We sell moulded parts and small drives to model kit makers, and three of them now want a 5 gram class micro RC servo to move control surfaces on small planes and joints on toy robots. Plan on 200,000 a year. It should cost us no more than 3 dollars to build. We have our own moulding shop and toolroom, with presses, milling, turning and gear hobbing; outside we can get die casting, metal injection moulding, board assembly, die cutting, springs, small motors and bearings.

It drops into the kits' trays: the opening is 24 by 11 mm, with 2 mm mounting screws 27.6 mm apart. Base to shaft tip can be 28 mm at most, and it can weigh 6 g with the plug but without the lead. It has to take the horns we already sell (21-tooth spline, 3.9 mm across, 1.6 mm self-tapping screw), and the lead needs a JR-type plug for 0.64 mm pins at 2.54 mm. Receivers give 4.8 to 6 V and the usual pulses.

At 6 V I want 0.09 N m at stall, 0.03 N m in steady work (0.3 kg on a 10 mm horn), 590 degrees a second with nothing on the horn, and 180 degrees of travel. The motor may draw 1.8 W at stall. The linkage can pull sideways on the shaft tip with 9 N, and surfaces do jam for a couple of seconds, which mustn't kill it. These things live in damp sheds and dry heated rooms, so it must run freely in both.

# The design

## What the loads ask for

The steady load is 0.3 kg × 9.81 × 10 mm = 29 N mm, so 0.03 N m covers it. Stall is three times that, for seconds. The sideways pull of 9 N acts at the shaft tip, above any bearing I can provide.

The motor power is capped at 1.8 W, or 0.3 A at 6 V. A bought coreless motor, 6 mm across and 10 mm long, gives 0.75 mN m at that current, and 19,000 rpm when unloaded. At 65 per cent efficiency, stall needs a ratio of 0.09 / (0.00075 × 0.65) = 185. Speed allows at most 19,000 × 6 / 590 = 193. I choose 188:1. The window is narrow.

## Fitting a motor, a sensor and five stages into 24 by 11 mm

| Choice | Taken | Alternative | Why it loses |
|---|---|---|---|
| Motor | Upright at the far end | Lying along the case | Saves at most 4 mm of height, which is not short, and needs a crown wheel |
| Gear axes | Two pins plus the output axis | One pin, four stages | The motor must stand about 4.5 mm from the pin. It reaches the floor, so the board shrinks from 14.5 to about 10 mm |
| Gears | Acetal | Steel | The output gear is about 180 mm³: 0.26 g in acetal, 1.4 g in steel. That alone takes 5.2 g past 6 g |
| Output bearing | Plain bore in the case | Ball bearing | An extra bought part, against the cost aim |
| Position sensor | Carbon potentiometer | Magnet and sensing chip | Dearer, and the chip must sit on the output axis |
| Case | Three shells stacked along the shaft | Two halves split along the shaft | The seam would cut through every bearing bore |

The axes stand in line: output at 0, main pin at 4.8 mm, first pin at 10.1 mm, motor at 13.9 mm. The widest wheel, on gear 2, sets the thickness: 2 × (4.04 tip radius + 0.15 room + 0.8 wall) = 10 mm.

Upward, the motor starts 0.9 mm above the base and its face comes at 10.9 mm. The gears, bearing and spline bring the tip to 24.6 mm.

## Plastic teeth at stall

The stages are 8:30, 14:39, 9:29, 9:22 and 7:16. Modules grow from 0.2 to 0.4 mm and the working faces from under 1 mm to 3.45 mm as the torque rises. Gear 3 idles on the sensor shaft, so the output axis is used twice.

I take a Lewis form factor of about 0.45 for the loaded teeth, which have a 25 degree pressure angle and outward-shifted pinions.

- Last stage: 90 N mm / 3.34 mm = 27 N, and 27 / (3.45 × 0.4 × 0.45) = 43 MPa.
- Stage before it: 90 × 7/16 / 0.92 for one mesh's loss / 3.4 mm = 12.6 N, and 12.6 / (1.75 × 0.3 × 0.45) = 53 MPa.

Acetal yields near 65 MPa, so stall is for seconds only. The controller therefore cuts the drive to a third after 2 s. Steady work gives a third of these stresses.

The main pin takes about 27 N × 5.9 × 1.8 / 7.7 = 37 N mm from the last mesh. On 1 mm diameter that is 380 MPa, so I buy a hardened dowel and hold it at both ends.

## Holding the output shaft

The gear's 3.9 mm journal runs in the top case. Below, the gear is pressed onto the potentiometer's 1.2 mm steel shaft, which runs in the gear deck. The two bearings are about 10.2 mm apart.

With the horn at its worst angle the upper bearing takes 27 × 5.7/10.2 + 9 × 13.65/10.2 = 27 N, before the separating force. Its straight length is 0.7 mm, so the pressure is 27 / (3.9 × 0.7) = 10 MPa at stall.

With the horn turned the other way the lower bearing takes about 15 N. The sensor shaft then bends under 15 × 4 = 60 N mm, or about 350 MPa, before the separating force and gear 3's own load. The purchase specification therefore asks for hard-drawn stainless.

A push on the shaft goes through gear 3 into the deck after 0.1 mm. The potentiometer's shaft has 0.2 mm of float, so its track is spared. A lug on the output gear meets two ribs in the tower at 100 degrees each way. That is 10 beyond the travel and 5 inside the sensor's 210 degree track.

## Damp nylon and tight bores

The case is also the output bearing and takes self-tapping screws, so I want a tough, slippery plastic: unfilled nylon. It swells in damp air. At 0.8 per cent, 3.8 mm centres grow by 0.03 mm, while a module 0.2 tooth is only about 0.45 mm deep. The two fine stages therefore get deeper teeth (2.25 and 2.3 modules) than the rest (2.15).

Running bores have 0.03 mm of play. General moulding tolerances would use that up, so the moulds are corrected from first shots until bores hold +0.02/-0 mm. Pressed seats have narrow lands with 0.1 mm of interference on the diameter, which takes up scatter in the bought parts.

## What each piece is made of

| Piece | Material | Process | What it asks of the shape |
|---|---|---|---|
| Three shells | Nylon (PA6) | Injection moulding | Walls near 0.8 mm, draft along the shaft |
| Output gear, four compound gears | Acetal | Injection moulding | Three gates each, in dimples below the running face |
| Motor pinion | Nylon (PA6) | Injection moulding | Closed end with a central gate |
| Label, insulating strip | Polyester | Die cutting | Flat outlines |
| Control board | FR4, four layers | Etched and assembled outside | 14.5 × 8 × 0.6 mm, notched for two posts |
| Motor, potentiometer, pins, screws, plug, contacts | As supplied | Bought | Seats to suit |

At 200,000 a year every moulded piece earns its own steel mould. Cut gears would need machine time on six pieces per servo. Nylon for the motor pinion gives the fastest mesh an unlike pair, and it stretches over the motor's knurl.

## Wires and board

The board lies under the potentiometer, beside the motor. It carries the controller, a four-transistor bridge and two inner ground planes, which take the motor's return current and screen the sensor signal. A 12-bit reading of 210 degrees gives 0.05 degrees a count.

Three wires run over the board to the potentiometer and two under it to the motor. The flat lead leaves through a notch in the end wall nearest the output shaft, where a rib squeezes its 1 mm cores to 0.8 mm, so that a tug does not reach the solder.

## Putting it together and opening it

1. Press both pins into the middle case, the main one to 8.3 mm above the deck.
2. Press the pinion onto the motor. Push in the motor and then the potentiometer from below, and add the strip.
3. Grease, then stack gears 2, 1, 3, 4 and the output gear.
4. Fit the top case and its two screws.
5. Solder and lay in the board, then fit the bottom cover with two long screws that reach the top case.
6. Trim neutral and span, then wrap the label.

To reach the gears, slit the label at the upper seam and take out all four screws.

## Check against the brief

| Target | Verdict |
|---|---|
| Opening 24 × 11 mm | Met: 23.1 × 10.2 mm over the label, 23.5 mm at the ears' root blends. The lead stands 1 mm off its wall, so that end goes in first, tilted |
| Height 28 mm | Met: 24.6 mm |
| 6 g with plug | 5.2 g estimated; to be tested |
| 2 mm screws at 27.6 mm | Met: 2.4 mm holes at that pitch. Holes of 2.0 mm would have no clearance on a full-size screw, and damp spreads their pitch by 27.6 × 0.008 = 0.22 mm; 2.4 - 2.0 = 0.4 mm takes that up; to be tested |
| Horn and plug | Plug met: three ways at 2.54 mm. The spline has 21 teeth, 3.88 mm across at its foot and 3.82 at its tip; its fit in the horns, and the screw's in its 1.3 mm hole, are to be tested |
| 4.8 to 6 V, usual pulses | To be tested with the firmware; at 4.8 V torque and speed fall by about a fifth |
| 180 degrees | Met with pulses of 0.5 to 2.5 ms: 90 each way, stops at 100. Missed with the usual 1 to 2 ms, which give 90 degrees in all: the firmware's span must double, unless the kit makers' receivers send the wider pulses; they are still to be asked |
| 0.09 N m stall | 0.75 × 188 × 0.65 = 92 N mm, 2 per cent spare; to be tested. Bridge and lead need only add 0.4 ohm to the motor's 20 to use that up, so their drop must be worked out |
| 0.03 N m steady | 18 MPa in the worst teeth; tooth fatigue and motor heating to be tested |
| 590 degrees a second | 19,000 × 6 / 188 = 606 before friction; to be tested. A drag of 0.02 mN m at the motor takes the spare; more calls for a better motor |
| 1.8 W at stall | 6 × 0.3 = 1.8 W on the motor's rating, with nothing spare; to be tested. A reversal draws 0.55 A for an instant |
| 9 N at the tip | To be tested: sensor shaft, upper bearing, and the ears when the pull is across the case. Each ear then twists under 9 × 10.5 / 2 = 47 N mm, or 47 / (0.3 × 6 × 1²) = 26 MPa in shear, about where damp nylon yields: the 1 mm ears must be thicker |
| Jams of 2 s | To be tested: 53 MPa against about 65. The winding takes up to 1.8 × 2 = 3.6 J; its temperature is to be calculated from the maker's data |
| Damp and dry | To be tested. Dry, centres 0.02 mm short leave the last mesh, which works at about 30°, 0.02 - 2 × 0.02 × tan 30° = -0.003 mm of backlash, so only the play in the bores keeps it free; long damp can swell nylon beyond 0.8 per cent. Tooth thickness and depth must be settled for both |
| 3 dollars | Not costed: bought parts, board, moulding and assembly must be priced and added up before release. Moulded gears, plain bearings and the carbon sensor serve it |

Some weak spots stay open, and the kit makers have yet to say whether the first two suit them. There is no clutch, so a crash can strip teeth. I estimate about 2 degrees of free play at the horn. The wall between each top screw's hole and gear 1's room thins to 0.2 mm, and first shots must show that it fills. Lips and label keep out dust, not water.

design.py (build123d, millimetres) builds the pieces and their assembly, and ends with product, the parts list, where each made piece names the folder of its shop programs. Its other words: bodies: what moves as one, the first standing still; joins: how the copies of a body hold; joints: a tree, each at 0 in the pose drawn; flexible: thin and springy; stops: copies that meet at the end of a range; couples: gears, screws, belts and cables; cables: drawn only; order: each copy with the way it comes from, and how far; show: about six seconds of the product at work; in_place: wound, tied or threaded where it sits; yearly: how many are made in a year; spec: the ratings, loads, sizes and flows of such a product; drives: what moves each axis; tools: tool points with their payload. Part 1 of 2:

FILE: design.py
"""5 gram micro RC servo: three moulded shells, five plastic gears, coreless motor, potentiometer and control board."""
import math

from build123d import *


# The case pieces share one frame: the origin lies on the base under the output axis,
# z runs up the output shaft, x along the case toward the motor, and the label faces -y.

# ---- Case
LEAD_END, MOTOR_END = -5.0, 18.0
THICKNESS = 10.0
CORNER_R, EDGE_R, BASE_R = 0.9, 0.35, 0.25
WALL, INNER_R = 0.8, 0.25
DRAFT, CORE_DRAFT = 0.6, 1.0  # degrees
LOWER_SEAM = 3.8
UPPER_SEAM = 11.1  # level with the gear deck
CEILING, WELL = 10.1, 10.7  # the deck's underside, and the floor of its well for gear 2
TOP = 15.7
LIP_H, LIP_W, LIP_END_X = 0.6, 0.7, 1.8  # locating lips
LENGTH, MIDDLE = MOTOR_END - LEAD_END, (LEAD_END + MOTOR_END) / 2
INSIDE = THICKNESS / 2 - WALL
ROOF = TOP - WALL

# ---- Tower, caps and ears
TOWER_R, LOBE_R, TOWER_TOP = 4.7, 2.9, 19.1
COLLAR_R, COLLAR_TOP = 3.8, 21.5
MAIN_CAP_R, MAIN_CAP_TOP = 1.45, 19.9
FIRST_CAP_R, FIRST_CAP_TOP = 0.8, 16.9
SMALL_EDGE_R = 0.15
FOOT_W, TOWER_FOOT_H = 0.25, 0.7  # blends at the foot of each step
TOWER_ROOF, COLLAR_ROOF = 18.5, 20.5  # inside
PANEL_X, PANEL_L, PANEL_W = 13.9, 5.5, 6.6  # sunk panel over the motor; its rim runs into the first cap
PANEL_RIM, PANEL_RISE, PANEL_SINK = 0.4, 0.5, 0.3
EAR_Z, EAR_T, EAR_W, EAR_SPAN = 13.6, 1.0, 6.0, 32.4
EAR_HOLE, EAR_PITCH = 2.4, 27.6  # for the usual 2 mm servo mounting screws, with room for the pitch to grow in damp air
EAR_BLEND = 0.25

# ---- Axles
MAIN_X, FIRST_X = 4.8, 10.1
MOTOR_X, MOTOR_FACE = 13.9, 10.9
MAIN_PIN, MAIN_PIN_L, MAIN_PIN_Z = 1.0, 12, 7.4  # DIN 6325
FIRST_PIN, FIRST_PIN_L, FIRST_PIN_Z = 0.8, 6, 9.5  # ISO 2338
PIN_ROOM = 0.25  # for the pins' length tolerance: over the first pin, and under the main pin, which is pressed to height
MAIN_SEAT_Z = MAIN_PIN_Z - PIN_ROOM

# ---- Fits. The moulds are corrected from first shots until bores hold +0.02/-0 and axle centres +-0.02
RUN_PLAY, SOCKET_PLAY = 0.03, 0.01  # across a running bore, and across a pin's upper socket
THRUST_PLAY = 0.05  # at each end of a gear
SIDE_PLAY, END_PLAY, CLEAR = 0.05, 0.1, 0.15  # between pieces that stand still, and round the tips of a wheel
CRUSH, SEAT_ROOM = 0.1, 0.1  # interference across the lands of a seat or the crests of a knurl, and room between lands
LEAD_IN, SMALL_LEAD_IN = 0.3, 0.15  # the small one where both pieces have one
WHEEL_ROOM, BOSS_WALL, PAD_RIM = 0.2, 0.7, 0.55

# ---- Tooth forms: (pressure angle, depth in modules)
STUB = (25, 2.15)  # the steep angle and the shifts give the loaded plastic teeth thick roots
FULL, LONG = (20, 2.25), (25, 2.3)  # the two fine stages stay in mesh when the nylon case swells in damp air
TOOTH_THINNING, ROOT_ROUND = 0.01, 0.4  # the second in modules

# ---- Gear train, involute: (module, teeth, profile shift, addendum in modules, tooth form)
MOTOR_PINION = (0.2, 8, 0.55, 0.85, FULL)
WHEEL_1, PINION_1 = (0.2, 30, -0.55, 1.15, FULL), (0.2, 14, 0.4, 0.95, LONG)
WHEEL_2, PINION_2 = (0.2, 39, -0.4, 1.1, LONG), (0.25, 9, 0.4, 0.9, STUB)
WHEEL_3, PINION_3 = (0.25, 29, -0.2, 1.05, STUB), (0.3, 9, 0.5, 0.88, STUB)
WHEEL_4, PINION_4 = (0.3, 22, 0.03, 1.05, STUB), (0.4, 7, 0.4, 0.9, STUB)
OUTPUT_WHEEL = (0.4, 16, 0.15, 1.05, STUB)  # 188:1 in all
FACE_1, FACE_2, FACE_3, FACE_4, OUTPUT_FACE = 0.8, 0.8, 0.95, 1.75, 3.45
HUB_H = 0.1  # of the shroud at the foot of each pinion, and of the thrust collar under gear 4
LEVEL_1 = WELL + CLEAR  # undersides of the wheels
LEVEL_2 = LEVEL_1 + FACE_2 + WHEEL_ROOM
LEVEL_3 = LEVEL_2 + FACE_3 + WHEEL_ROOM
LEVEL_4 = LEVEL_3 + FACE_4 + WHEEL_ROOM
GEAR_1_Z, GEAR_1_TOP = MOTOR_FACE + CLEAR, LEVEL_3 - WHEEL_ROOM  # its pinion runs over the motor's rim
GEAR_1_H = GEAR_1_TOP - GEAR_1_Z
GEAR_2_H = LEVEL_3 - HUB_H - THRUST_PLAY - LEVEL_1
GEAR_3_H = LEVEL_4 - THRUST_PLAY - LEVEL_2
GEAR_4_H = TOWER_ROOF - THRUST_PLAY - LEVEL_3
PINION_Z, PINION_H, PINION_CAP, PINION_BORE = 11.6, 2.6, 0.9, 0.68
GATES, GATE_RING = 3, 0.72  # pin gates in a ring, at this share of a wheel's root radius
DIMPLE_D, DIMPLE_DEPTH = 0.9, 0.2  # each gate breaks off on the floor of a dimple, under the running face

# ---- Output shaft
SHAFT_D, SHAFT_TIP, SHAFT_ROUND = 3.9, 24.6, 0.45
SPLINE_TEETH, SPLINE_DEPTH = 21, 0.12  # 21-tooth micro servo horn spline
HORN_HOLE, HORN_HOLE_DEPTH = 1.3, 4.4  # for the 1.6 self-tapping horn screw
SHOULDER_D, SHOULDER_H = 5.4, 0.15
TRAVEL, OVERTRAVEL = 90, 10  # the controller's range each way, and how far beyond it the stops stand
LUG_ANGLE, LUG_R, STOP_ANGLE = 40, 2.8, 30
HORN_REACH = 10  # where the rated load acts

# ---- Motor and potentiometer
MOTOR_D, MOTOR_L = 6.0, 10.0
MOTOR_NOSE_D, MOTOR_NOSE_H, MOTOR_TAIL_D, MOTOR_TAIL_H = 2.2, 0.5, 3.0, 0.9
MOTOR_SHAFT_D, MOTOR_SHAFT_L = 0.7, PINION_Z + PINION_H - PINION_CAP - MOTOR_FACE
KNURL_L, KNURL_RIDGES, KNURL_RIDGE, UNIT_PLAY = 1.2, 10, 0.1, 0.04
MOTOR_RIB_Z, MOTOR_RIB_W, MOTOR_WINDOW = 4.6, 0.8, 2.8
MOTOR_TAG_Y, TAG_T, TAG_W = 2.3, 0.2, 0.8
POT_D, POT_H, POT_FLAT, POT_KEY_H, POT_ROOM = 7.8, 3.0, 3.5, 2.5, 0.18
POT_RIB_W, POT_KEY_Y, POT_FLOAT = 0.6, 1.2, 0.2  # ribs that grip its rim and its flat; end float of its shaft
POST_X, POST_R, POST_W = 0.7, 1.05, 1.8  # two posts of the bottom cover stand behind it
POT_TAG_X, POT_TAG_PITCH, POT_TAG_L = -2.6, 1.5, 1.4
POT_Z = CEILING - POT_H
SENSOR_D, SENSOR_FLAT, SENSOR_FLAT_Z, SENSOR_TIP = 1.2, 0.3, 16.6, 19.0
CRESCENT_R, CRESCENT_GAP = 1.75, 1.1

# ---- Screws
SCREW_D, SCREW_PITCH, SCREW_HEAD, SCREW_HEAD_H = 1.0, 0.35, 1.7, 0.65
SCREW_INSET, TOP_SCREW_X = 1.3, 8.4
SCREW_CLEAR, SCREW_PILOT, SCREW_TIP_ROOM, SCREW_THREAD_L = 1.2, 0.8, 0.7, 4
SCREW_BOSS_R, BASE_BOSS_R, BASE_SCREW_SINK = 1.25, 1.4, 0.8
TOP_SCREW_L, BASE_SCREW_L = 7, 13
SCREW_Y = THICKNESS / 2 - SCREW_INSET
TOP_SCREWS = [(TOP_SCREW_X, -SCREW_Y), (TOP_SCREW_X, SCREW_Y)]
BASE_SCREWS = [(LEAD_END + SCREW_INSET, SCREW_Y), (MOTOR_END - SCREW_INSET, -SCREW_Y)]

# ---- Board and wiring
BOARD_X0, BOARD_X1, BOARD_W, BOARD_T, BOARD_Z, BOARD_CUT = -4.0, 10.5, 8.0, 0.6, 2.2, 2.9
BOARD_RESTS = [(-3.0, -1), (TOP_SCREW_X, -1), (TOP_SCREW_X, 1)]  # x, and the side wall
REST_W, REST_Y = 0.7, 3.45
BOARD_NOTCH_R = POST_R + CLEAR
PAD_PITCH, LEAD_PAD_X, WIRE_PAD_X, WIRE_HOLE, WIRE_D = 1.3, -2.4, 9.5, 0.5, 0.5
STRIP_X, STRIP_L, STRIP_W, STRIP_R = 0.6, 4.6, 5.0, 0.8

# ---- Label, lead and plug
FILM = 0.1
LABEL_Z, LABEL_H, LABEL_CURL = 0.3, 12.1, 60
CORE_D = 1.0
NOTCH_W, NOTCH_DRAFT = 3 * CORE_D + 0.4, 5
PINCH_H, PINCH_W = 0.2, 0.5  # rib that squeezes the lead by a fifth
PLUG_L, PLUG_W, PLUG_T, PLUG_PITCH = 14.0, 7.7, 2.6, 2.54  # JR servo plug for 0.64 square pins at 2.54
PLUG_AT, PLUG_ANGLE = (-21.0, 16.7), 40
WINDOW_X, WINDOW_W, LATCH_X, LATCH_ROOT, LATCH_W, LATCH_DIP = 4.3, 1.7, 5.8, 9.1, 1.3, 0.35
PLUG_ROOM, PLUG_NOSE, PLUG_ENTRY, PLUG_BEVEL = 1.8, 0.7, 1.5, 0.4
CONTACT_BOX, CONTACT_L, CONTACT_T, BARREL_X, BARREL_Z = 1.7, 11.5, 0.2, 9.5, -0.1

UP = (Align.CENTER, Align.CENTER, Align.MIN)
DOWN = (Align.CENTER, Align.CENTER, Align.MAX)
ONWARD = (Align.MIN, Align.CENTER)


# ---------------------------------------------------------------- Sketches and features

def level(z):
    return Plane.XY.offset(z)


def polar(r, degrees):
    return (r * math.cos(math.radians(degrees)), r * math.sin(math.radians(degrees)))


def outline(z, inset=0.0):
    """The case's plan at height z, moved in by inset."""
    with BuildSketch(level(z)) as plan:
        with Locations((MIDDLE, 0)):
            RectangleRounded(LENGTH - 2 * inset, THICKNESS - 2 * inset, max(CORNER_R - inset, EDGE_R))
    return plan.sketch


def screw_boss(x, y, r):
    """The plan of a boss round a screw, run out to the side wall, and for a base screw to the end wall too."""
    to_end = math.copysign(SCREW_INSET, x - MIDDLE) if (x, y) in BASE_SCREWS else 0
    with BuildSketch() as plan:
        with Locations((x + to_end / 2, y + math.copysign(SCREW_INSET, y) / 2)):
            RectangleRounded(2 * r + abs(to_end), 2 * r + SCREW_INSET, r - SIDE_PLAY)
    return plan.sketch


def pocket(z_mouth, z_floor, screws, boss_r):
    """The room inside a shell's walls and screw bosses, drafted and rounded at its floor, as a solid to subtract."""
    with BuildPart() as room:
        extrude(outline(z_mouth, WALL), z_floor - z_mouth, taper=DRAFT)
        fillet(room.edges().group_by(Axis.Z)[-1 if z_floor > z_mouth else 0], INNER_R)
        with BuildSketch(level(z_mouth)):
            for x, y in screws:
                add(screw_boss(x, y, boss_r))
        extrude(amount=z_floor - z_mouth, taper=-DRAFT, mode=Mode.SUBTRACT)
    return room.part


def tower(z, inset=0.0):
    """The two lobes over the output wheel and its pinion."""
    with BuildSketch(level(z)) as plan:
        Circle(TOWER_R - inset)
        with Locations((MAIN_X, 0)):
            Circle(LOBE_R - inset)
    return plan.sketch


def lead_notch():
    with BuildSketch(level(LOWER_SEAM)) as plan:
        with Locations((LEAD_END, 0)):
            Rectangle(4 * WALL, NOTCH_W)
    return plan.sketch


def sector(z, inner, outer, middle, width):
    """A part of a ring about the output axis; angles in degrees."""
    a, b = middle - width / 2, middle + width / 2
    with BuildSketch(level(z)) as plan:
        with BuildLine():
            Line(polar(inner, a), polar(outer, a))
            ThreePointArc(polar(outer, a), polar(outer, middle), polar(outer, b))
            Line(polar(outer, b), polar(inner, b))
            ThreePointArc(polar(inner, b), polar(inner, middle), polar(inner, a))
        make_face()
    return plan.sketch


def tip_radius(gear):
    module, count, shift, addendum, _ = gear
    return module * (count / 2 + shift + addendum)


def root_radius(gear):
    module, *_, (_, depth) = gear
    return tip_radius(gear) - depth * module


def gate_spots(wheel):
    return [polar(GATE_RING * root_radius(wheel), 90 + k * 360 / GATES) for k in range(GATES)]


def teeth(gear, z, first_tooth):
    """An involute spur outline with full-round roots at height z, with one tooth at the angle first_tooth."""
    module, count, shift, _, (pressure_angle, _) = gear
    alpha = math.radians(pressure_angle)
    base, root, tip = module * count / 2 * math.cos(alpha), root_radius(gear), tip_radius(gear)
    at_pitch = (math.pi / 2 + 2 * shift * math.tan(alpha) - TOOTH_THINNING / module) / count

    def half_tooth(r):
        roll = math.acos(min(base / r, 1))
        return math.degrees(at_pitch + math.tan(alpha) - alpha - math.tan(roll) + roll)

    heel, pitch = root + ROOT_ROUND * module, 360 / count
    start = max(base, heel)
    radii = [start + (tip - start) * f for f in (0, 0.12, 0.35, 0.65, 1)]
    with BuildSketch(level(z)) as plan:
        with BuildLine():
            for k in range(count):
                middle = first_tooth + k * pitch
                for side in (-1, 1):
                    if heel < base:
                        Line(polar(heel, middle + side * half_tooth(base)), polar(base, middle + side * half_tooth(base)))
                    Spline([polar(r, middle + side * half_tooth(r)) for r in radii])
                ThreePointArc(polar(tip, middle - half_tooth(tip)), polar(tip, middle), polar(tip, middle + half_tooth(tip)))
                ThreePointArc(polar(heel, middle + half_tooth(heel)), polar(root, middle + pitch / 2), polar(heel, middle + pitch - half_tooth(heel)))
        make_face()
    return plan.sketch


def spline_teeth(z):
    """The horn spline: round crests and round valleys, which run into each other."""
    crest, pitch = SHAFT_D / 2 - 0.01, 360 / SPLINE_TEETH
    with BuildSketch(level(z)) as plan:
        with BuildLine():
            for k in range(SPLINE_TEETH):
                a, b, c = (polar(crest - SPLINE_DEPTH / 2, (k + f) * pitch) for f in (-0.25, 0.25, 0.75))
                ThreePointArc(a, polar(crest, k * pitch), b)
                ThreePointArc(b, polar(crest - SPLINE_DEPTH, (k + 0.5) * pitch), c)
        make_face()
    return plan.sketch


def hole(d, z_mouth, z_end, lead_in=LEAD_IN):
    """A pin hole along z with a chamfered mouth, as a solid to subtract."""
    way = math.copysign(lead_in, z_end - z_mouth)
    with BuildPart() as pin:
        with BuildSketch(Plane.XZ):
            Polygon((0, z_mouth), (d / 2 + lead_in, z_mouth), (d / 2, z_mouth + way), (d / 2, z_end), (0, z_end), align=None)
        revolve(axis=Axis.Z)
    return pin.part


def crush_seat(d, z_mouth, z_end, lands=3):
    """A seat that clears the diameter d except at its flat lands, which the part crushes, as a solid to subtract."""
    with BuildPart() as seat:
        with BuildSketch(level(z_mouth)):
            Circle((d + SEAT_ROOM) / 2)
            RegularPolygon((d - CRUSH) / 2, lands, major_radius=False, rotation=180 / lands, mode=Mode.INTERSECT)
        extrude(amount=z_end - z_mouth)
        add(hole(d - 2 * CRUSH, z_mouth, z_end, LEAD_IN + CRUSH / 2))
    return seat.part


def post(r, z_root, z_end, edge_r=0.0):
    """A drafted round boss of radius r at its root, with its free end rounded by edge_r."""
    with BuildPart() as boss:
        with BuildSketch(level(z_root)):
            Circle(r)
        extrude(amount=z_end - z_root, taper=CORE_DRAFT)
        if edge_r:
            fillet(boss.edges().group_by(Axis.Z)[-1 if z_end > z_root else 0], edge_r)
    return boss.part


def foot(r, z, height):
    """A hollow blend that rises from z round a boss of radius r."""
    toe, heel = (r + FOOT_W, z), (r - SIDE_PLAY / 2, z + height)
    with BuildPart() as blend:
        with BuildSketch(Plane.XZ):
            with BuildLine():
                Polyline(heel, (0, z + height), (0, z), toe)
                SagittaArc(toe, heel, FOOT_W / 5)
            make_face()
        revolve(axis=Axis.Z)
    return blend.part


def dimple():
    """The recess round a pin gate in the face z = 0, as a solid to subtract."""
    with BuildPart() as recess:
        Cone(DIMPLE_D / 2, DIMPLE_D / 2 - DIMPLE_DEPTH / 2, DIMPLE_DEPTH, align=UP)
    return recess.part


def spigot(inset, z_root, z_end, lead_in):
    """A block with the case's plan, moved in by inset, and a lead-in round its free end."""
    with BuildPart() as block:
        extrude(outline(z_root, inset), z_end - z_root)
        chamfer(block.edges().group_by(Axis.Z)[-1 if z_end > z_root else 0], lead_in)
    return block.part


def pot_plan(z, inset=0.0):
    """The potentiometer's round body with its keying flat."""
    with BuildSketch(level(z)) as plan:
        Circle(POT_D / 2 - inset)
        with Locations((POT_FLAT - inset, 0)):
            Rectangle(POT_D, POT_D, align=ONWARD, mode=Mode.SUBTRACT)
    return plan.sketch


# ---------------------------------------------------------------- Case

def make_top_case():
    with BuildPart() as case:
        # Deck and skirt, drafted both ways from the ears' underside
        extrude(outline(EAR_Z), TOP - EAR_Z, taper=DRAFT)
        fillet(case.edges().group_by(Axis.Z)[-1], EDGE_R)
        extrude(outline(EAR_Z), UPPER_SEAM - EAR_Z, taper=DRAFT)

        # Ears
        with BuildPart() as ears:
            with BuildSketch(level(EAR_Z)):
                with Locations((MIDDLE, 0)):
                    SlotOverall(EAR_SPAN, EAR_W)
            extrude(amount=EAR_T, taper=CORE_DRAFT)
            fillet(ears.edges().group_by(Axis.Z)[-1], SMALL_EDGE_R)
            with Locations(*[(MIDDLE + side * EAR_PITCH / 2, 0, EAR_Z + EAR_T) for side in (-1, 1)]):
                Hole(EAR_HOLE / 2, EAR_T)

        # Blends at the ears' roots
        with BuildSketch(Plane.XZ):
            with Locations((MIDDLE, EAR_Z + EAR_T / 2)):
                Rectangle(LENGTH + 2 * EAR_BLEND, EAR_T + 2 * EAR_BLEND)
                with GridLocations(LENGTH + 2 * EAR_BLEND, EAR_T + 2 * EAR_BLEND, 2, 2):
                    Circle(EAR_BLEND, mode=Mode.SUBTRACT)
        extrude(amount=EAR_W / 2 - 2 * SMALL_EDGE_R, both=True)

        # Tower in two steps, each blended at its foot, and the caps over the two gear pins
        with BuildPart() as step:
            extrude(tower(ROOF), TOWER_TOP - ROOF, taper=DRAFT)
            fillet(step.edges().group_by(Axis.Z)[-1], EDGE_R)
        add(foot(TOWER_R, TOP - FOOT_W, TOWER_FOOT_H))
        add(post(COLLAR_R, TOWER_TOP, COLLAR_TOP, EDGE_R))
        add(foot(COLLAR_R, TOWER_TOP, FOOT_W))
        with Locations((MAIN_X, 0)):
            add(foot(LOBE_R, TOP - FOOT_W, TOWER_FOOT_H))
            add(post(MAIN_CAP_R, TOWER_TOP, MAIN_CAP_TOP, SMALL_EDGE_R))
        with Locations((FIRST_X, 0)):
            add(post(FIRST_CAP_R, TOP, FIRST_CAP_TOP, SMALL_EDGE_R))

        # Sunk panel with its rim
        with BuildSketch(level(TOP)):
            with Locations((PANEL_X, 0)):
                RectangleRounded(PANEL_L + 2 * PANEL_RIM, PANEL_W + 2 * PANEL_RIM, SMALL_EDGE_R + PANEL_RIM)
        extrude(amount=PANEL_RISE, taper=CORE_DRAFT)
        with BuildSketch(level(TOP + PANEL_RISE)):
            with Locations((PANEL_X, 0)):
                RectangleRounded(PANEL_L, PANEL_W, SMALL_EDGE_R)
        extrude(amount=-PANEL_RISE - PANEL_SINK, taper=CORE_DRAFT, mode=Mode.SUBTRACT)

        # Gear chamber: the screw bosses are relieved for the wheels, and the roof steps down under the panel
        add(pocket(UPPER_SEAM, ROOF, TOP_SCREWS + BASE_SCREWS, SCREW_BOSS_R), mode=Mode.SUBTRACT)
        for x, wheel, z in ((0, WHEEL_3, LEVEL_3), (MAIN_X, WHEEL_2, LEVEL_2), (FIRST_X, WHEEL_1, LEVEL_3)):
            with Locations((x, 0, UPPER_SEAM)):
                Cylinder(tip_radius(wheel) + CLEAR, z - UPPER_SEAM, align=UP, mode=Mode.SUBTRACT)
        extrude(tower(ROOF - INNER_R, WALL), TOWER_ROOF - ROOF + INNER_R, taper=DRAFT, mode=Mode.SUBTRACT)
        add(post(COLLAR_R - WALL, TOWER_ROOF, COLLAR_ROOF, SMALL_EDGE_R), mode=Mode.SUBTRACT)
        with BuildSketch(level(ROOF)):
            add(outline(0, WALL / 2))
            with Locations((PANEL_X - PANEL_L / 2 - PANEL_RIM, 0)):
                Rectangle(LENGTH, THICKNESS, align=ONWARD, mode=Mode.INTERSECT)
        extrude(amount=-PANEL_SINK)

        # Output bearing and pin sockets; the output shaft and the first pin enter first and line up the main pin
        add(hole(SHAFT_D + RUN_PLAY, COLLAR_ROOF, COLLAR_TOP), mode=Mode.SUBTRACT)
        with Locations((MAIN_X, 0)):
            add(hole(MAIN_PIN + SOCKET_PLAY, TOWER_ROOF, MAIN_PIN_Z + MAIN_PIN_L + SIDE_PLAY, SMALL_LEAD_IN), mode=Mode.SUBTRACT)
        with Locations((FIRST_X, 0)):
            thrust = GEAR_1_TOP + THRUST_PLAY
            add(post(FIRST_PIN / 2 + BOSS_WALL, ROOF, thrust))
            add(hole(FIRST_PIN + SOCKET_PLAY, thrust, FIRST_PIN_Z + FIRST_PIN_L + PIN_ROOM + CLEAR), mode=Mode.SUBTRACT)

        # Two stop ribs for the output gear's lug, beyond the travel; their lower ends take a pull on the shaft
        rib_end = LEVEL_4 + OUTPUT_FACE + SHOULDER_H + THRUST_PLAY
        for side in (-1, 1):
            place = 180 + side * (TRAVEL + OVERTRAVEL + LUG_ANGLE / 2 + STOP_ANGLE / 2)
            extrude(sector(rib_end, SHAFT_D / 2 + CLEAR, COLLAR_R - WALL / 2, place, STOP_ANGLE), COLLAR_ROOF + LEAD_IN - rib_end)

        # Clearance holes for the top screws, and pilots for the base screws
        with Locations(*[(x, y, TOP) for x, y in TOP_SCREWS]):
            Hole(SCREW_CLEAR / 2, TOP - UPPER_SEAM)
        with Locations(*BASE_SCREWS):
            add(hole(SCREW_PILOT, UPPER_SEAM, BASE_SCREW_SINK + BASE_SCREW_L + SCREW_TIP_ROOM, SMALL_LEAD_IN), mode=Mode.SUBTRACT)
    return case.part


def make_middle_case():
    # The label covers all but its lead end
    pilot_floor = TOP - TOP_SCREW_L - SCREW_TIP_ROOM
    across = THICKNESS - WALL
    with BuildPart() as case:
        # Walls and gear deck
        extrude(outline(LOWER_SEAM), UPPER_SEAM - LOWER_SEAM, taper=DRAFT)
        add(pocket(LOWER_SEAM, CEILING, BASE_SCREWS, SCREW_BOSS_R), mode=Mode.SUBTRACT)

        # The screw boss at the lead end is relieved for the potentiometer
        with BuildSketch(level(LOWER_SEAM)):
            Circle(POT_D / 2 + POT_ROOM)
        extrude(amount=CEILING - LOWER_SEAM, taper=DRAFT, mode=Mode.SUBTRACT)

        # Half lap that enters the bottom cover
        with BuildPart():
            add(spigot(WALL / 2 + SIDE_PLAY, LOWER_SEAM, LOWER_SEAM - LIP_H, SMALL_LEAD_IN))
            with BuildSketch(level(LOWER_SEAM)):
                add(outline(0, WALL))
                with Locations(*BASE_SCREWS):
                    Rectangle(2 * BASE_BOSS_R + 2 * CLEAR, 2 * BASE_BOSS_R + 2 * CLEAR)
                with Locations((LEAD_END, 0)):
                    Rectangle(4 * WALL, NOTCH_W + CLEAR)
            extrude(amount=-LIP_H, mode=Mode.SUBTRACT)

        # Two spigots locate the top case: a lip at the lead end, and at the other the hood that the motor stops on
        with BuildPart():
            add(spigot(WALL + SIDE_PLAY, UPPER_SEAM, UPPER_SEAM + LIP_H, LEAD_IN))
            with BuildSketch(level(UPPER_SEAM)):
                add(outline(0, WALL + SIDE_PLAY + LIP_W))
                with Locations((LIP_END_X, 0)):
                    Rectangle(LENGTH, THICKNESS, align=ONWARD)
                with Locations((MOTOR_X - MOTOR_D / 2, 0)):
                    Rectangle(LENGTH, 2 * THICKNESS, align=ONWARD, mode=Mode.SUBTRACT)
                with Locations(*BASE_SCREWS):
                    Rectangle(2 * SCREW_BOSS_R + CLEAR, 2 * SCREW_BOSS_R + CLEAR)
            extrude(amount=LIP_H, mode=Mode.SUBTRACT)

        # Wells for gear 2's wheel and gear 1's pinion
        for x, gear, z in ((MAIN_X, WHEEL_2, WELL), (FIRST_X, PINION_1, MOTOR_FACE)):
            with Locations((x, 0, z)):
                Cylinder(tip_radius(gear) + CLEAR, UPPER_SEAM + LIP_H - z, align=UP, mode=Mode.SUBTRACT)

        # Wall behind the potentiometer's flat
        with BuildSketch(level(CEILING)):
            with Locations((POT_FLAT + CLEAR, 0)):
                Rectangle(BOSS_WALL, across, align=ONWARD)
        extrude(amount=-POT_KEY_H, taper=DRAFT)

        # Potentiometer's seat: three ribs grip its rim and two its flat, which clocks it without play
        with BuildPart():
            with BuildSketch(level(CEILING)):
                with PolarLocations(INSIDE, 3, 90, 270):
                    Rectangle(WALL, POT_RIB_W)
                with Locations(*[(POT_FLAT, side * POT_KEY_Y) for side in (-1, 1)]):
                    Rectangle(WALL, POT_RIB_W)
            extrude(amount=-POT_KEY_H)
            with BuildPart(mode=Mode.SUBTRACT):
                extrude(pot_plan(CEILING, CRUSH / 2), -POT_KEY_H)
                extrude(pot_plan(CEILING - POT_KEY_H, CRUSH / 2 - LEAD_IN), 2 * LEAD_IN, taper=30)

        # A cross wall and three ribs grip the motor's can
        with BuildSketch(level(CEILING)):
            with Locations((MOTOR_X - MOTOR_D / 2 - MOTOR_RIB_W / 4, 0), (MOTOR_X, 0)):
                Rectangle(MOTOR_RIB_W, across)
            with Locations((MOTOR_END - WALL, 0)):
                Rectangle(WALL, 2 * MOTOR_RIB_W)
        extrude(amount=MOTOR_RIB_Z - CEILING, taper=DRAFT)

        # Bosses under the deck for the pins and the top screws
        for x, d, z in ((MAIN_X, MAIN_PIN, MAIN_PIN_Z), (FIRST_X, FIRST_PIN, FIRST_PIN_Z)):
            with Locations((x, 0)):
                add(post(d / 2 + BOSS_WALL, CEILING, z - BOSS_WALL))
        with BuildSketch(level(CEILING)):
            for x, y in TOP_SCREWS:
                add(screw_boss(x, y, SCREW_PILOT / 2 + BOSS_WALL))
            add(outline(0, WALL / 2), mode=Mode.INTERSECT)
        extrude(amount=pilot_floor - BOSS_WALL - CEILING, taper=DRAFT)

        # Motor seat's four lands, and the window for its pinion
        with Locations((MOTOR_X, 0)):
            add(crush_seat(MOTOR_D, MOTOR_RIB_Z, MOTOR_FACE, 4), mode=Mode.SUBTRACT)
        with BuildSketch(level(MOTOR_FACE)):
            with Locations((MOTOR_X - MOTOR_WINDOW / 4, 0)):
                SlotCenterToCenter(MOTOR_WINDOW / 2, MOTOR_WINDOW)
        extrude(amount=UPPER_SEAM + LIP_H - MOTOR_FACE, mode=Mode.SUBTRACT)

        # Ribs that reach into the bottom cover, tied to the half lap, and keep the board on its ledges
        for x, side in BOARD_RESTS:
            with BuildSketch(level(CEILING)):
                with Locations((x, side * (REST_Y + INSIDE) / 2)):
                    Rectangle(REST_W + CLEAR, INSIDE - REST_Y + 2 * CLEAR)
            extrude(amount=LOWER_SEAM - CEILING, taper=DRAFT)
            with Locations((x, side * (REST_Y + INSIDE - END_PLAY) / 2, LOWER_SEAM)):
                Box(REST_W, INSIDE - END_PLAY - REST_Y, LOWER_SEAM - BOARD_Z - BOARD_T - END_PLAY, align=DOWN)
            with Locations((x, side * INSIDE, LOWER_SEAM)):
                Box(REST_W, 2 * END_PLAY, LIP_H, align=DOWN)

        # Thrust pads and pin seats
        for x, d, z, gear_z in ((MAIN_X, MAIN_PIN, MAIN_SEAT_Z, LEVEL_1), (FIRST_X, FIRST_PIN, FIRST_PIN_Z, GEAR_1_Z)):
            with Locations((x, 0)):
                add(post(d / 2 + PAD_RIM, gear_z - CLEAR, gear_z - THRUST_PLAY))
                add(crush_seat(d, gear_z - THRUST_PLAY, z), mode=Mode.SUBTRACT)

        # Bearing of the sensor shaft. Its crescent is open toward gear 2, down to the well's floor; it carries gear 3, and through it a push on the output shaft
        with BuildSketch(level(UPPER_SEAM)):
            Circle(CRESCENT_R)
            with Locations((MAIN_X - tip_radius(WHEEL_2) - WALL / 2, 0)):
                Rectangle(THICKNESS, THICKNESS, align=ONWARD, mode=Mode.SUBTRACT)
        extrude(amount=LEVEL_2 - THRUST_PLAY - UPPER_SEAM)
        add(hole(SENSOR_D + RUN_PLAY, CEILING, LEVEL_2, SMALL_LEAD_IN), mode=Mode.SUBTRACT)
        with BuildSketch(level(WELL)):
            Rectangle(SENSOR_D, CRESCENT_GAP, align=ONWARD)
        extrude(amount=LEVEL_2 - WELL, mode=Mode.SUBTRACT)

        # Screw holes
        with Locations(*TOP_SCREWS):
            add(hole(SCREW_PILOT, UPPER_SEAM, pilot_floor, SMALL_LEAD_IN), mode=Mode.SUBTRACT)
        with Locations(*BASE_SCREWS):
            add(hole(SCREW_CLEAR, LOWER_SEAM, UPPER_SEAM, SMALL_LEAD_IN), mode=Mode.SUBTRACT)
    return case.part


def make_bottom_cover():
    with BuildPart() as cover:
        extrude(outline(LOWER_SEAM), -LOWER_SEAM, taper=DRAFT)
        fillet(cover.edges().group_by(Axis.Z)[0], BASE_R)
        add(pocket(LOWER_SEAM, WALL, BASE_SCREWS, BASE_BOSS_R), mode=Mode.SUBTRACT)

        # Rebate for the middle case's half lap, with a lead-in
        rebate_floor = LOWER_SEAM - LIP_H - END_PLAY
        with BuildPart(mode=Mode.SUBTRACT):
            extrude(outline(LOWER_SEAM, WALL / 2), rebate_floor - LOWER_SEAM)
            extrude(outline(LOWER_SEAM, WALL / 2 - SMALL_LEAD_IN), -2 * SMALL_LEAD_IN, taper=35)
            with Locations(*[(x, y, LOWER_SEAM) for x, y in BASE_SCREWS]):
                Box(2 * BASE_BOSS_R + CLEAR, 2 * BASE_BOSS_R + CLEAR, LOWER_SEAM, align=DOWN, mode=Mode.SUBTRACT)

        # Two half-round posts pass the board's notches and hold the potentiometer against the deck
        for side in (-1, 1):
            with BuildPart() as pillar:
                with BuildSketch(level(WALL)):
                    with Locations((POST_X, side * BOARD_W / 2)):
                        Circle(POST_R)
                    add(outline(0, WALL + END_PLAY), mode=Mode.INTERSECT)
                extrude(amount=POT_Z - WALL, taper=DRAFT)
                chamfer(pillar.edges().group_by(Axis.Z)[-1], END_PLAY)
                with BuildSketch(level(WALL)):
                    with Locations((POST_X, 0)):
                        Rectangle(POST_W, THICKNESS)
                extrude(amount=POT_Z - WALL, taper=DRAFT, mode=Mode.INTERSECT)
            with Locations((POST_X, side * INSIDE, WALL)):
                Box(POST_W, WALL, rebate_floor - WALL, align=UP)

        # Ledges for the board
        for x, side in BOARD_RESTS:
            with Locations((x, side * (REST_Y + INSIDE + WALL / 2) / 2, WALL)):
                Box(REST_W, INSIDE + WALL / 2 - REST_Y, BOARD_Z - WALL, align=UP)

        # Notch for the lead; its rib pinches the cores against the middle case's rim
        extrude(lead_notch(), -CORE_D, taper=NOTCH_DRAFT, mode=Mode.SUBTRACT)
        with Locations((LEAD_END + WALL / 2, 0, LOWER_SEAM - CORE_D)):
            Box(PINCH_W, NOTCH_W, PINCH_H, align=UP)

        # Sunk screw heads
        with Locations(*BASE_SCREWS):
            Cylinder(SCREW_CLEAR / 2, LOWER_SEAM, align=UP, mode=Mode.SUBTRACT)
            Cylinder((SCREW_HEAD + CLEAR) / 2, BASE_SCREW_SINK, align=UP, mode=Mode.SUBTRACT)
    return cover.part


def make_label():
    # Self-adhesive film round the front and the motor end; it goes on round the back
    with BuildPart() as label:
        with BuildSketch(level(LABEL_Z)):
            add(outline(0, -FILM))
            add(outline(0), mode=Mode.SUBTRACT)
            x, y = LEAD_END + CORNER_R, THICKNESS / 2 - CORNER_R
            dx, dy = polar(2 * CORNER_R, 90 + LABEL_CURL)
            Polygon((x, y), (x + dx, y + dy), (x + dx, -y - dy), (x, -y), align=None, mode=Mode.SUBTRACT)
        extrude(amount=LABEL_H)
    return label.part


def make_insulating_strip():
    # Covers the back of the potentiometer, above the board and its wires
    with BuildPart() as strip:
        with BuildSketch():
            RectangleRounded(STRIP_L, STRIP_W, STRIP_R)
        extrude(amount=FILM)
    return strip.part


# ---------------------------------------------------------------- Gears

def compound_gear(wheel, pinion, face, height, axle, wheel_gap, pinion_tooth, pinion_first=False, collar=0):
    """A wheel on z = 0 with its shrouded pinion above. A gap of the wheel lies at the angle wheel_gap, a tooth of the pinion at pinion_tooth.
    The bore has its lead-in at the end that goes onto the axle first; collar is the height of a thrust collar under the wheel."""
    with BuildPart() as gear:
        extrude(teeth(wheel, 0, wheel_gap + 180 / wheel[1]), face)
        extrude(teeth(pinion, face, pinion_tooth), height - face)
        Cylinder(tip_radius(pinion) + SIDE_PLAY, face + HUB_H, align=UP)
        if collar:
            Cylinder(axle / 2 + PAD_RIM, collar, align=DOWN)
        add(hole(axle + RUN_PLAY, *((height, 0) if pinion_first else (-collar, height))), mode=Mode.SUBTRACT)
        with Locations(*gate_spots(wheel)):
            add(dimple(), mode=Mode.SUBTRACT)
    return gear.part


def make_gear_1():
    # On the first pin, pinion downward
    return compound_gear(WHEEL_1, PINION_1, FACE_1, GEAR_1_H, FIRST_PIN, 0, 180, pinion_first=True)


def make_gear_2():
    # Lowest on the main pin
    return compound_gear(WHEEL_2, PINION_2, FACE_2, GEAR_2_H, MAIN_PIN, 0, 180)


def make_gear_3():
    # Idles on the sensor shaft
    return compound_gear(WHEEL_3, PINION_3, FACE_3, GEAR_3_H, SENSOR_D, 0, 0)


def make_gear_4():
    # Uppermost on the main pin; its long pinion stands in the tower's small lobe
    return compound_gear(WHEEL_4, PINION_4, FACE_4, GEAR_4_H, MAIN_PIN, 180, 180, collar=HUB_H)


def make_output_gear():
    lug_top, journal, tip, key = (z - LEVEL_4 for z in (COLLAR_ROOF - THRUST_PLAY, COLLAR_TOP, SHAFT_TIP, SENSOR_FLAT_Z + LEAD_IN))
    with BuildPart() as gear:
        # Spline, rounded at its tip
        extrude(spline_teeth(journal), tip - journal, taper=DRAFT)
        add(post(SHAFT_D / 2 + SIDE_PLAY, journal, tip, SHAFT_ROUND), mode=Mode.INTERSECT)

        # Journal, thrust shoulder, wheel and stop lug
        Cylinder(SHAFT_D / 2, journal, align=UP)
        Cylinder(SHOULDER_D / 2, OUTPUT_FACE + SHOULDER_H, align=UP)
        extrude(teeth(OUTPUT_WHEEL, 0, 180 / OUTPUT_WHEEL[1]), OUTPUT_FACE)
        extrude(sector(OUTPUT_FACE, SHAFT_D / 2 - CLEAR, LUG_R, 180, LUG_ANGLE), lug_top - OUTPUT_FACE, taper=DRAFT)

        # Hole for the horn screw, and the gates' dimples
        add(hole(HORN_HOLE, tip, tip - HORN_HOLE_DEPTH, SMALL_LEAD_IN), mode=Mode.SUBTRACT)
        with Locations(*gate_spots(OUTPUT_WHEEL)):
            add(dimple(), mode=Mode.SUBTRACT)

        # Seat of the sensor shaft: crush lands take up all play, and a ramped key bears on the shaft's flat.
        # Key and floor stay clear of the shaft's step and tip, so that a push on the spline goes to gear 3 and the deck
        with BuildPart(mode=Mode.SUBTRACT):
            add(crush_seat(SENSOR_D, 0, SENSOR_TIP + LEAD_IN - LEVEL_4))
            with BuildSketch(Plane.XZ):
                Polygon((SENSOR_FLAT, key + LEAD_IN), (SENSOR_FLAT + LEAD_IN, key), (SENSOR_D, key), (SENSOR_D, tip), (SENSOR_FLAT, tip), align=None)
            extrude(amount=SENSOR_D, both=True, mode=Mode.SUBTRACT)
    return gear.part


def make_motor_pinion():
    # Closed end on z = 0; it is pressed over the knurl until the motor shaft meets the floor of its bore
    with BuildPart() as pinion:
        extrude(teeth(MOTOR_PINION, 0, 180), PINION_H)
        add(hole(PINION_BORE, PINION_H, PINION_CAP, SIDE_PLAY), mode=Mode.SUBTRACT)
        add(dimple(), mode=Mode.SUBTRACT)
    return pinion.part


# ---------------------------------------------------------------- Board

def board_corners():
    """One corner is cut away for the screw boss."""
    y = BOARD_W / 2
    return [(BOARD_X0, -y), (BOARD_X1, -y), (BOARD_X1, y), (BOARD_X0 + BOARD_CUT, y), (BOARD_X0, y - BOARD_CUT)]


def make_control_board():
    # Three holes for the lead at one end, five for the potentiometer and the motor at the other, and notches for the cover's posts
    with BuildPart() as board:
        with BuildSketch():
            Polygon(*board_corners(), align=None)
            with Locations((POST_X, 0)), GridLocations(0, BOARD_W, 1, 2):
                Circle(BOARD_NOTCH_R, mode=Mode.SUBTRACT)
            for x, count in ((LEAD_PAD_X, 3), (WIRE_PAD_X, 5)):
                with Locations((x, 0)), GridLocations(0, PAD_PITCH, 1, count):
                    Circle(WIRE_HOLE / 2, mode=Mode.SUBTRACT)
        extrude(amount=BOARD_T)
    return board.part


# ---------------------------------------------------------------- Bought parts

def make_motor_can():
    # Front face on z = 0; two solder tags stand beside the rear bearing
    with BuildPart() as can:
        Cylinder(MOTOR_D / 2, MOTOR_L - MOTOR_TAIL_H, align=DOWN)
        fillet(can.edges().group_by(Axis.Z)[-1], INNER_R)
        Cylinder(MOTOR_NOSE_D / 2, MOTOR_NOSE_H, align=UP)
        Cylinder(MOTOR_TAIL_D / 2, MOTOR_L, align=DOWN)
        with Locations(*[(0, side * MOTOR_TAG_Y, MOTOR_TAIL_H - MOTOR_L) for side in (-1, 1)]):
            Box(TAG_T, TAG_W, TAG_W, align=DOWN)
        with Locations((0, 0, MOTOR_NOSE_H)):
            Hole((MOTOR_SHAFT_D + UNIT_PLAY) / 2, MOTOR_NOSE_H + MOTOR_L - MOTOR_TAIL_H)
    return can.part


def make_motor_shaft():
    # In the frame of its can, with a straight knurl for the pinion
    with BuildPart() as shaft:
        with Locations((0, 0, MOTOR_SHAFT_L)):
            Cylinder(MOTOR_SHAFT_D / 2, MOTOR_SHAFT_L + MOTOR_L - MOTOR_TAIL_H - END_PLAY, align=DOWN)
        chamfer(shaft.edges().group_by(Axis.Z)[-1], SMALL_LEAD_IN)
        with BuildSketch(level(MOTOR_SHAFT_L - LEAD_IN)):
            with PolarLocations((PINION_BORE + CRUSH) / 2 - KNURL_RIDGE, KNURL_RIDGES):
                RegularPolygon(KNURL_RIDGE, 4)
        extrude(amount=-KNURL_L)
    return shaft.part


def make_potentiometer_body():
    # Back on z = 0, with a keying flat and three solder tags
    with BuildPart() as body:
        extrude(pot_plan(0), POT_H)
        chamfer(body.edges().group_by(Axis.Z)[-1], INNER_R)
        with Locations((POT_TAG_X, 0)), GridLocations(0, POT_TAG_PITCH, 1, 3):
            Box(TAG_T, TAG_W, POT_TAG_L, align=DOWN)
        with Locations((0, 0, POT_H)):
            Hole((SENSOR_D + UNIT_PLAY) / 2, POT_H - WALL / 2)
    return body.part


def make_sensor_shaft():
    # The potentiometer's own steel shaft, in the frame of its body
    with BuildPart() as shaft:
        with Locations((0, 0, SENSOR_TIP - POT_Z)):
            Cylinder(SENSOR_D / 2, SENSOR_TIP - POT_Z - WALL / 2 - POT_FLOAT, align=DOWN)
        chamfer(shaft.edges().group_by(Axis.Z)[-1], SMALL_LEAD_IN)
        with BuildSketch(level(SENSOR_FLAT_Z - POT_Z)):
            with Locations((SENSOR_FLAT, 0)):
                Rectangle(SENSOR_D, SENSOR_D, align=ONWARD)
        extrude(amount=SENSOR_TIP - SENSOR_FLAT_Z, mode=Mode.SUBTRACT)
    return shaft.part


def dowel(d, length):
    with BuildPart() as pin:
        Cylinder(d / 2, length, align=UP)
        chamfer(pin.edges().filter_by(GeomType.CIRCLE), d / 10)
    return pin.part


def make_main_pin():
    return dowel(MAIN_PIN, MAIN_PIN_L)


def make_first_pin():
    return dowel(FIRST_PIN, FIRST_PIN_L)


def tapping_screw(length):
    """Pan head with a PH000 cross recess; the head bears on z = 0."""
    wing, point_r, floor = 0.35 * SCREW_HEAD, 0.2 * SCREW_D, SCREW_HEAD_H / 4
    with BuildPart() as screw:
        Cylinder(SCREW_HEAD / 2, SCREW_HEAD_H, align=UP)
        fillet(screw.edges().group_by(Axis.Z)[-1], EDGE_R)
        Cylinder(SCREW_D / 2, length, align=DOWN)
        chamfer(screw.edges().group_by(Axis.Z)[0], point_r)
        for plane in (Plane.XZ, Plane.YZ):
            with BuildSketch(plane):
                Polygon((-wing, SCREW_HEAD_H), (-point_r, floor), (point_r, floor), (wing, SCREW_HEAD_H), align=None)
            extrude(amount=SCREW_D / 8, both=True, mode=Mode.SUBTRACT)
    return screw.part


def make_top_screw():
    return tapping_screw(TOP_SCREW_L)


def make_base_screw():
    return tapping_screw(BASE_SCREW_L)


def make_plug_housing():
    # The mating face lies on x = 0 and the latches look up; z = 0 is the plane of the contacts' axes.
    top, skin = PLUG_T / 2, (PLUG_T - PLUG_ROOM) / 2
    with BuildPart() as plug:
        Box(PLUG_L, PLUG_W, PLUG_T, align=(*ONWARD, Align.CENTER))
        chamfer(plug.edges().filter_by(Axis.X).group_by(Axis.Z)[0], PLUG_BEVEL)  # polarising bevels
        for y in (-PLUG_PITCH, 0, PLUG_PITCH):
            # Room for the contact, and the funnel for the pin
            with Locations((PLUG_NOSE, y, 0)):
                Box(PLUG_L, PLUG_ROOM, PLUG_ROOM, align=(*ONWARD, Align.CENTER), mode=Mode.SUBTRACT)
            with BuildSketch(Plane.YZ):
                with Locations((y, 0)):
                    Rectangle(PLUG_ENTRY, PLUG_ENTRY)
            extrude(amount=PLUG_NOSE, taper=25, mode=Mode.SUBTRACT)

            # Window, and the latch tongue that dips behind the contact's box
            with Locations((WINDOW_X, y, 0)):
                Box(LATCH_ROOT - WINDOW_X, WINDOW_W, PLUG_T, align=(*ONWARD, Align.MIN), mode=Mode.SUBTRACT)
            with BuildSketch(Plane.XZ.offset(-y)):
                Polygon((LATCH_ROOT, top), (LATCH_X, top - LATCH_DIP), (LATCH_X, top - LATCH_DIP - skin), (LATCH_ROOT, top - skin), align=None)
            extrude(amount=LATCH_W / 2, both=True)
    return plug.part


def make_plug_contact():
    # Crimp socket, in the frame of the housing's middle way; only its box shows in the window.
    front, box_l, bore = PLUG_NOSE + SIDE_PLAY, LATCH_X - PLUG_NOSE - 2 * SIDE_PLAY, CONTACT_BOX - 2 * CONTACT_T
    with BuildPart() as contact:
        with Locations((front, 0, 0)):
            Box(box_l, CONTACT_BOX, CONTACT_BOX, align=(*ONWARD, Align.CENTER))
            fillet(contact.edges().filter_by(Axis.X), 1.5 * CONTACT_T)
            Box(box_l, bore, bore, align=(*ONWARD, Align.CENTER), mode=Mode.SUBTRACT)

        # Two spring leaves that pinch the 0.64 pin, spine and wire barrel
        with BuildSketch(Plane.XZ):
            with BuildLine():
                ends = [(front + f * box_l, (bore + CONTACT_T) / 2) for f in (0.1, 0.8)]
                SagittaArc(*ends, -bore / 2 + CONTACT_T / 2)
                Line(*ends)
            make_face()
            mirror(about=Plane.XZ)
        extrude(amount=bore / 3, both=True)
        with Locations((front, 0, -CONTACT_BOX / 2)):
            Box(CONTACT_L, CONTACT_BOX / 2, CONTACT_T, align=(*ONWARD, Align.MIN))
        with BuildSketch(Plane.YZ.offset(BARREL_X)):
            with Locations((0, BARREL_Z)):
                Circle(CORE_D / 2 + CONTACT_T)
                Circle(CORE_D / 2, mode=Mode.SUBTRACT)
        extrude(amount=front + CONTACT_L - BARREL_X)
    return contact.part


# ---------------------------------------------------------------- Placing

LYING = Location((0, 0, THICKNESS / 2 + FILM), (-90, 0, 0))
PLUG = Location((*PLUG_AT, PLUG_T / 2), (0, 0, PLUG_ANGLE))

FLIPPED = Rot(180, 0, 0)
AXIS = [0, 1, 0]
BELOW = [0, -1, 0]


def at(x, y, z):
    return LYING * Pos(x, y, z)


def point(x, y, z, frame=LYING):
    return [round(v, 3) for v in (frame * Pos(x, y, z)).position]


def cable(d, finish, points):
    """A cable through points, heading at each from the one before to the one after."""
    spots = [Vector(p) for p in points]
    legs = [(b - a).normalized() for a, b in zip(spots, spots[1:])]
    ways = [(a + b).normalized() for a, b in zip([legs[0], *legs], [*legs, legs[-1]])]
    return {"d": d, "finish": finish, "through": [["case", list(p), list(w)] for p, w in zip(spots, ways)]}


LEAD_PATH = [
    (-7.3, 3.7, 5.3, -35), (-9.1, 5.1, 6.2, -5), (-9.5, 7.6, 7.7, 40), (-9.0, 11.8, 9.6, 55), (-8.3, 16.0, 10.6, 70),
    (-8.0, 21.3, 11.0, 75), (-6.2, 25.3, 10.8, 65), (-3.4, 29.5, 9.9, 60), (-1.2, 31.3, 8.4, 35), (0.5, 30.3, 6.2, -20),
    (1.1, 27.6, 4.0, -55), (0.2, 24.6, 2.2, -80), (-3.0, 21.4, 1.0, -85), (-6.6, 18.4, 1.3, -75), (-10.2, 17.5, 2.5, -55),
    (-14.3, 18.1, 4.4, -30), (-17.7, 19.6, 6.5, 0), (-19.3, 22.4, 8.5, 45), (-18.7, 26.6, 10.3, 60), (-17.0, 30.2, 11.6, 70),
    (-12.7, 34.5, 12.8, 60), (-6.2, 38.6, 13.4, 60), (-0.4, 42.1, 13.0, 55), (3.1, 43.2, 12.0, 35), (5.5, 42.1, 9.6, -30),
    (4.0, 39.2, 6.8, -70), (0.4, 35.0, 4.2, -85), (-3.4, 31.2, 2.4, -90),
]


def lead_core(k):
    """Core k of the lead (-1 black, 0 red, 1 orange), from its pad to its contact."""
    z = LOWER_SEAM - CORE_D / 2
    inside = [point(LEAD_PAD_X, -k * PAD_PITCH, z), point(LEAD_END + WALL + 0.2, -k * CORE_D, z), point(LEAD_END - 0.2, -k * CORE_D, z)]
    fanned = [point(PLUG_L + 3.2, -k * PLUG_PITCH * 0.7 - 0.4, 0.2, PLUG), point(PLUG_L, -k * PLUG_PITCH, BARREL_Z, PLUG), point(BARREL_X, -k * PLUG_PITCH, BARREL_Z, PLUG)]
    middle = [Vector(point(LEAD_END, 0, z)), *(Vector(row[:3]) for row in LEAD_PATH), Vector(point(PLUG_L, 0, 0, PLUG))]
    loops = []
    for before, here, after, row in zip(middle, middle[1:], middle[2:], LEAD_PATH):
        heading = ((here - before).normalized() + (after - here).normalized()).normalized()
        side = heading.cross(Vector(0, 0, 1)).normalized()
        upright, aside = polar(k * CORE_D, row[3])
        loops.append(here + side.cross(heading) * upright + side * aside)
    return inside + loops + fanned


def sensor_wire(k):
    # From the potentiometer's tag over the chips to its pad
    y, z = k * PAD_PITCH, POT_Z - POT_TAG_L + 0.4
    return [point(POT_TAG_X + TAG_T / 2, k * POT_TAG_PITCH, z), point(2, y, z), point(WIRE_PAD_X - 2.6, y, z), point(WIRE_PAD_X - 0.6, y, z - 0.9), point(WIRE_PAD_X, y, BOARD_Z + BOARD_T + 0.6), point(WIRE_PAD_X, y, BOARD_Z + BOARD_T)]


def motor_wire(side):
    # From the motor's tag along the floor to the board's underside
    z = MOTOR_FACE - MOTOR_L + 0.4
    return [point(MOTOR_X - TAG_T / 2, side * MOTOR_TAG_Y, z), point(BOARD_X1 + 0.8, side * 2 * PAD_PITCH, z), point(WIRE_PAD_X, side * 2 * PAD_PITCH, BOARD_Z - WIRE_D / 2)]


if __name__ == "__main__":
    top_screw, base_screw, contact = make_top_screw(), make_base_screw(), make_plug_contact()
    assembly = Compound(children=[
        LYING * make_middle_case(),  # Middle case-1
        LYING * make_top_case(),  # Top case-1
        LYING * make_bottom_cover(),  # Bottom cover-1
        LYING * make_label(),  # Label-1
        at(0, 0, LEVEL_4) * make_output_gear(),  # Output gear-1
        at(MAIN_X, 0, LEVEL_3) * make_gear_4(),  # Fourth gear-1
        at(0, 0, LEVEL_2) * make_gear_3(),  # Third gear-1
        at(MAIN_X, 0, LEVEL_1) * make_gear_2(),  # Second gear-1
        at(FIRST_X, 0, GEAR_1_TOP) * FLIPPED * make_gear_1(),  # First gear-1
        at(MOTOR_X, 0, PINION_Z + PINION_H) * FLIPPED * make_motor_pinion(),  # Motor pinion-1
        at(MAIN_X, 0, MAIN_PIN_Z) * make_main_pin(),  # Main pin-1
        at(FIRST_X, 0, FIRST_PIN_Z) * make_first_pin(),  # First pin-1
        at(MOTOR_X, 0, MOTOR_FACE) * make_motor_can(),  # Motor can-1
        at(MOTOR_X, 0, MOTOR_FACE) * make_motor_shaft(),  # Motor shaft-1
        at(0, 0, POT_Z) * make_potentiometer_body(),  # Potentiometer-1
        at(0, 0, POT_Z) * make_sensor_shaft(),  # Sensor shaft-1
        at(STRIP_X, 0, POT_Z - FILM) * make_insulating_strip(),  # Insulating strip-1
        at(0, 0, BOARD_Z) * make_control_board(),  # Control board-1
        *[at(x, y, TOP) * top_screw for x, y in TOP_SCREWS],  # Top screw
        *[at(x, y, BASE_SCREW_SINK) * FLIPPED * base_screw for x, y in BASE_SCREWS],  # Base screw
        PLUG * make_plug_housing(),  # Plug housing-1
        *[PLUG * Pos(0, k * PLUG_PITCH, 0) * contact for k in (-1, 0, 1)],  # Plug contact
    ])

MOTOR = "coreless DC motor 6 x 10, knurled shaft 0.7, 6 V, 19000 rpm, 0.3 A and 0.75 mN m at stall"
POTENTIOMETER = "servo potentiometer 7.8 mm, 5k linear, 210 degrees, hard-drawn stainless D shaft 1.2"
PLUG_WAY = point(1, 0, 0, Rot(0, 0, PLUG_ANGLE))


def bought_screw(length, grams):
    return {"bought": f"tapping screw 1 x {length}, pan head {SCREW_HEAD}, cross recess PH000", "material": "steel, nickel plated", "finish": "nickel", "grams": grams,
            "threads": [{"male": True, "d": SCREW_D, "pitch": -SCREW_PITCH, "from": [0, 0, SCREW_THREAD_L - length], "to": [0, 0, -length]}]}


def hinge(name, x, z):
    return {"name": name, "type": "hinge", "on": "case", "moves": name, "at": point(x, 0, z), "axis": AXIS}


def stage(follows, drive, wheel, pinion, between):
    return {"follows": follows, "drive": drive, "ratio": -wheel[1] / pinion[1], "between": between}


product = {
    "name": "Micro RC servo, 5 g class",
    "yearly": 200000,
    "pieces": {
        "Top case": {"folder": "top_case", "material": "PA6", "finish": "#24262d plastic"},
        "Middle case": {"folder": "middle_case", "material": "PA6", "finish": "#24262d plastic"},
        "Bottom cover": {"folder": "bottom_cover", "material": "PA6", "finish": "#24262d plastic"},
        "Label": {"folder": "label", "material": "PET", "finish": "#e8eeec plastic", "flexible": True},
        "Output gear": {"folder": "output_gear", "material": "acetal (POM)", "finish": "white plastic"},
        "Fourth gear": {"folder": "gear_4", "material": "acetal (POM)", "finish": "white plastic"},
        "Third gear": {"folder": "gear_3", "material": "acetal (POM)", "finish": "white plastic"},
        "Second gear": {"folder": "gear_2", "material": "acetal (POM)", "finish": "white plastic"},
        "First gear": {"folder": "gear_1", "material": "acetal (POM)", "finish": "white plastic"},
        "Motor pinion": {"folder": "motor_pinion", "material": "PA6", "finish": "white plastic"},
        "Insulating strip": {"folder": "insulating_strip", "material": "PET", "finish": "yellow plastic"},
        "Control board": {"folder": "control_board", "material": "FR4", "finish": "green plastic"},
        "Main pin": {"bought": "hardened dowel pin 1 m6 x 12, steel, DIN 6325", "material": "hardened steel", "finish": "steel", "grams": 0.07},
        "First pin": {"bought": "ISO2338 0.8x6"},
        "Motor can": {"bought": MOTOR, "material": "steel, nickel plated", "finish": "nickel", "grams": 1.2},
        "Motor shaft": {"bought": MOTOR, "material": "stainless steel", "finish": "steel", "grams": 0.05},
        "Potentiometer": {"bought": POTENTIOMETER, "material": "bakelite", "finish": "black plastic", "grams": 0.3},
        "Sensor shaft": {"bought": POTENTIOMETER, "material": "stainless steel", "finish": "steel", "grams": 0.1},
        "Top screw": bought_screw(TOP_SCREW_L, 0.05),
        "Base screw": bought_screw(BASE_SCREW_L, 0.09),
        "Plug housing": {"bought": "JR servo plug housing, 3 ways, 2.54 mm", "material": "PA6", "finish": "#24262d plastic", "grams": 0.17},
        "Plug contact": {"bought": "crimp socket contact 2.54 mm, 3 A, gold flashed", "material": "phosphor bronze", "finish": "gold", "grams": 0.07},
    },
    "bodies": {
        "case": ["Middle case-1"],
        "output": ["Output gear-1", "Sensor shaft-1"],
        "gear 4": ["Fourth gear-1"],
        "gear 3": ["Third gear-1"],
        "gear 2": ["Second gear-1"],
        "gear 1": ["First gear-1"],
        "rotor": ["Motor shaft-1", "Motor pinion-1"],
    },
    "joins": [
        ["Motor pinion-1", "Motor shaft-1", "press"],
        ["Output gear-1", "Sensor shaft-1", "press"],
        ["Motor can-1", "Middle case-1", "press"],
        ["Main pin-1", "Middle case-1", "press"],
        ["First pin-1", "Middle case-1", "press"],
        ["Potentiometer-1", "Middle case-1", "press"],
        ["Insulating strip-1", "Potentiometer-1", "glue"],
        *[["Label-1", shell, "glue"] for shell in ("Bottom cover-1", "Middle case-1", "Top case-1")],
        *[[f"Plug contact-{n}", "Plug housing-1", "snap"] for n in (1, 2, 3)],
    ],
    "joints": [
        {**hinge("output", 0, COLLAR_TOP), "range": [-TRAVEL, TRAVEL]},
        hinge("gear 4", MAIN_X, LEVEL_3),
        hinge("gear 3", 0, LEVEL_2),
        hinge("gear 2", MAIN_X, LEVEL_1),
        hinge("gear 1", FIRST_X, LEVEL_2),
        hinge("rotor", MOTOR_X, MOTOR_FACE),
    ],
    "stops": [{"joint": "output", "at": side * (TRAVEL + OVERTRAVEL), "between": ["Output gear-1", "Top case-1"]} for side in (-1, 1)],
    "couples": [
        stage("gear 4", "output", OUTPUT_WHEEL, PINION_4, ["Fourth gear-1", "Output gear-1"]),
        stage("gear 3", "gear 4", WHEEL_4, PINION_3, ["Third gear-1", "Fourth gear-1"]),
        stage("gear 2", "gear 3", WHEEL_3, PINION_2, ["Second gear-1", "Third gear-1"]),
        stage("gear 1", "gear 2", WHEEL_2, PINION_1, ["First gear-1", "Second gear-1"]),
        stage("rotor", "gear 1", WHEEL_1, MOTOR_PINION, ["Motor pinion-1", "First gear-1"]),
    ],
    # At 6 V: 0.75 mN m x 188 x 0.65 (greased) = 0.092 N m at stall, for seconds only, and a third of it in steady work; 19000 rpm / 188 = 60 degrees in 0.10 s
    "drives": [{"joint": "output", "by": ["Motor can-1", "Motor shaft-1"], "rated": 0.03, "peak": 0.09, "speed": 590, "brake": False}],
    "tools": [{"on": "Output gear-1", "at": point(HORN_REACH, 0, SHAFT_TIP), "payload_kg": 0.3}],
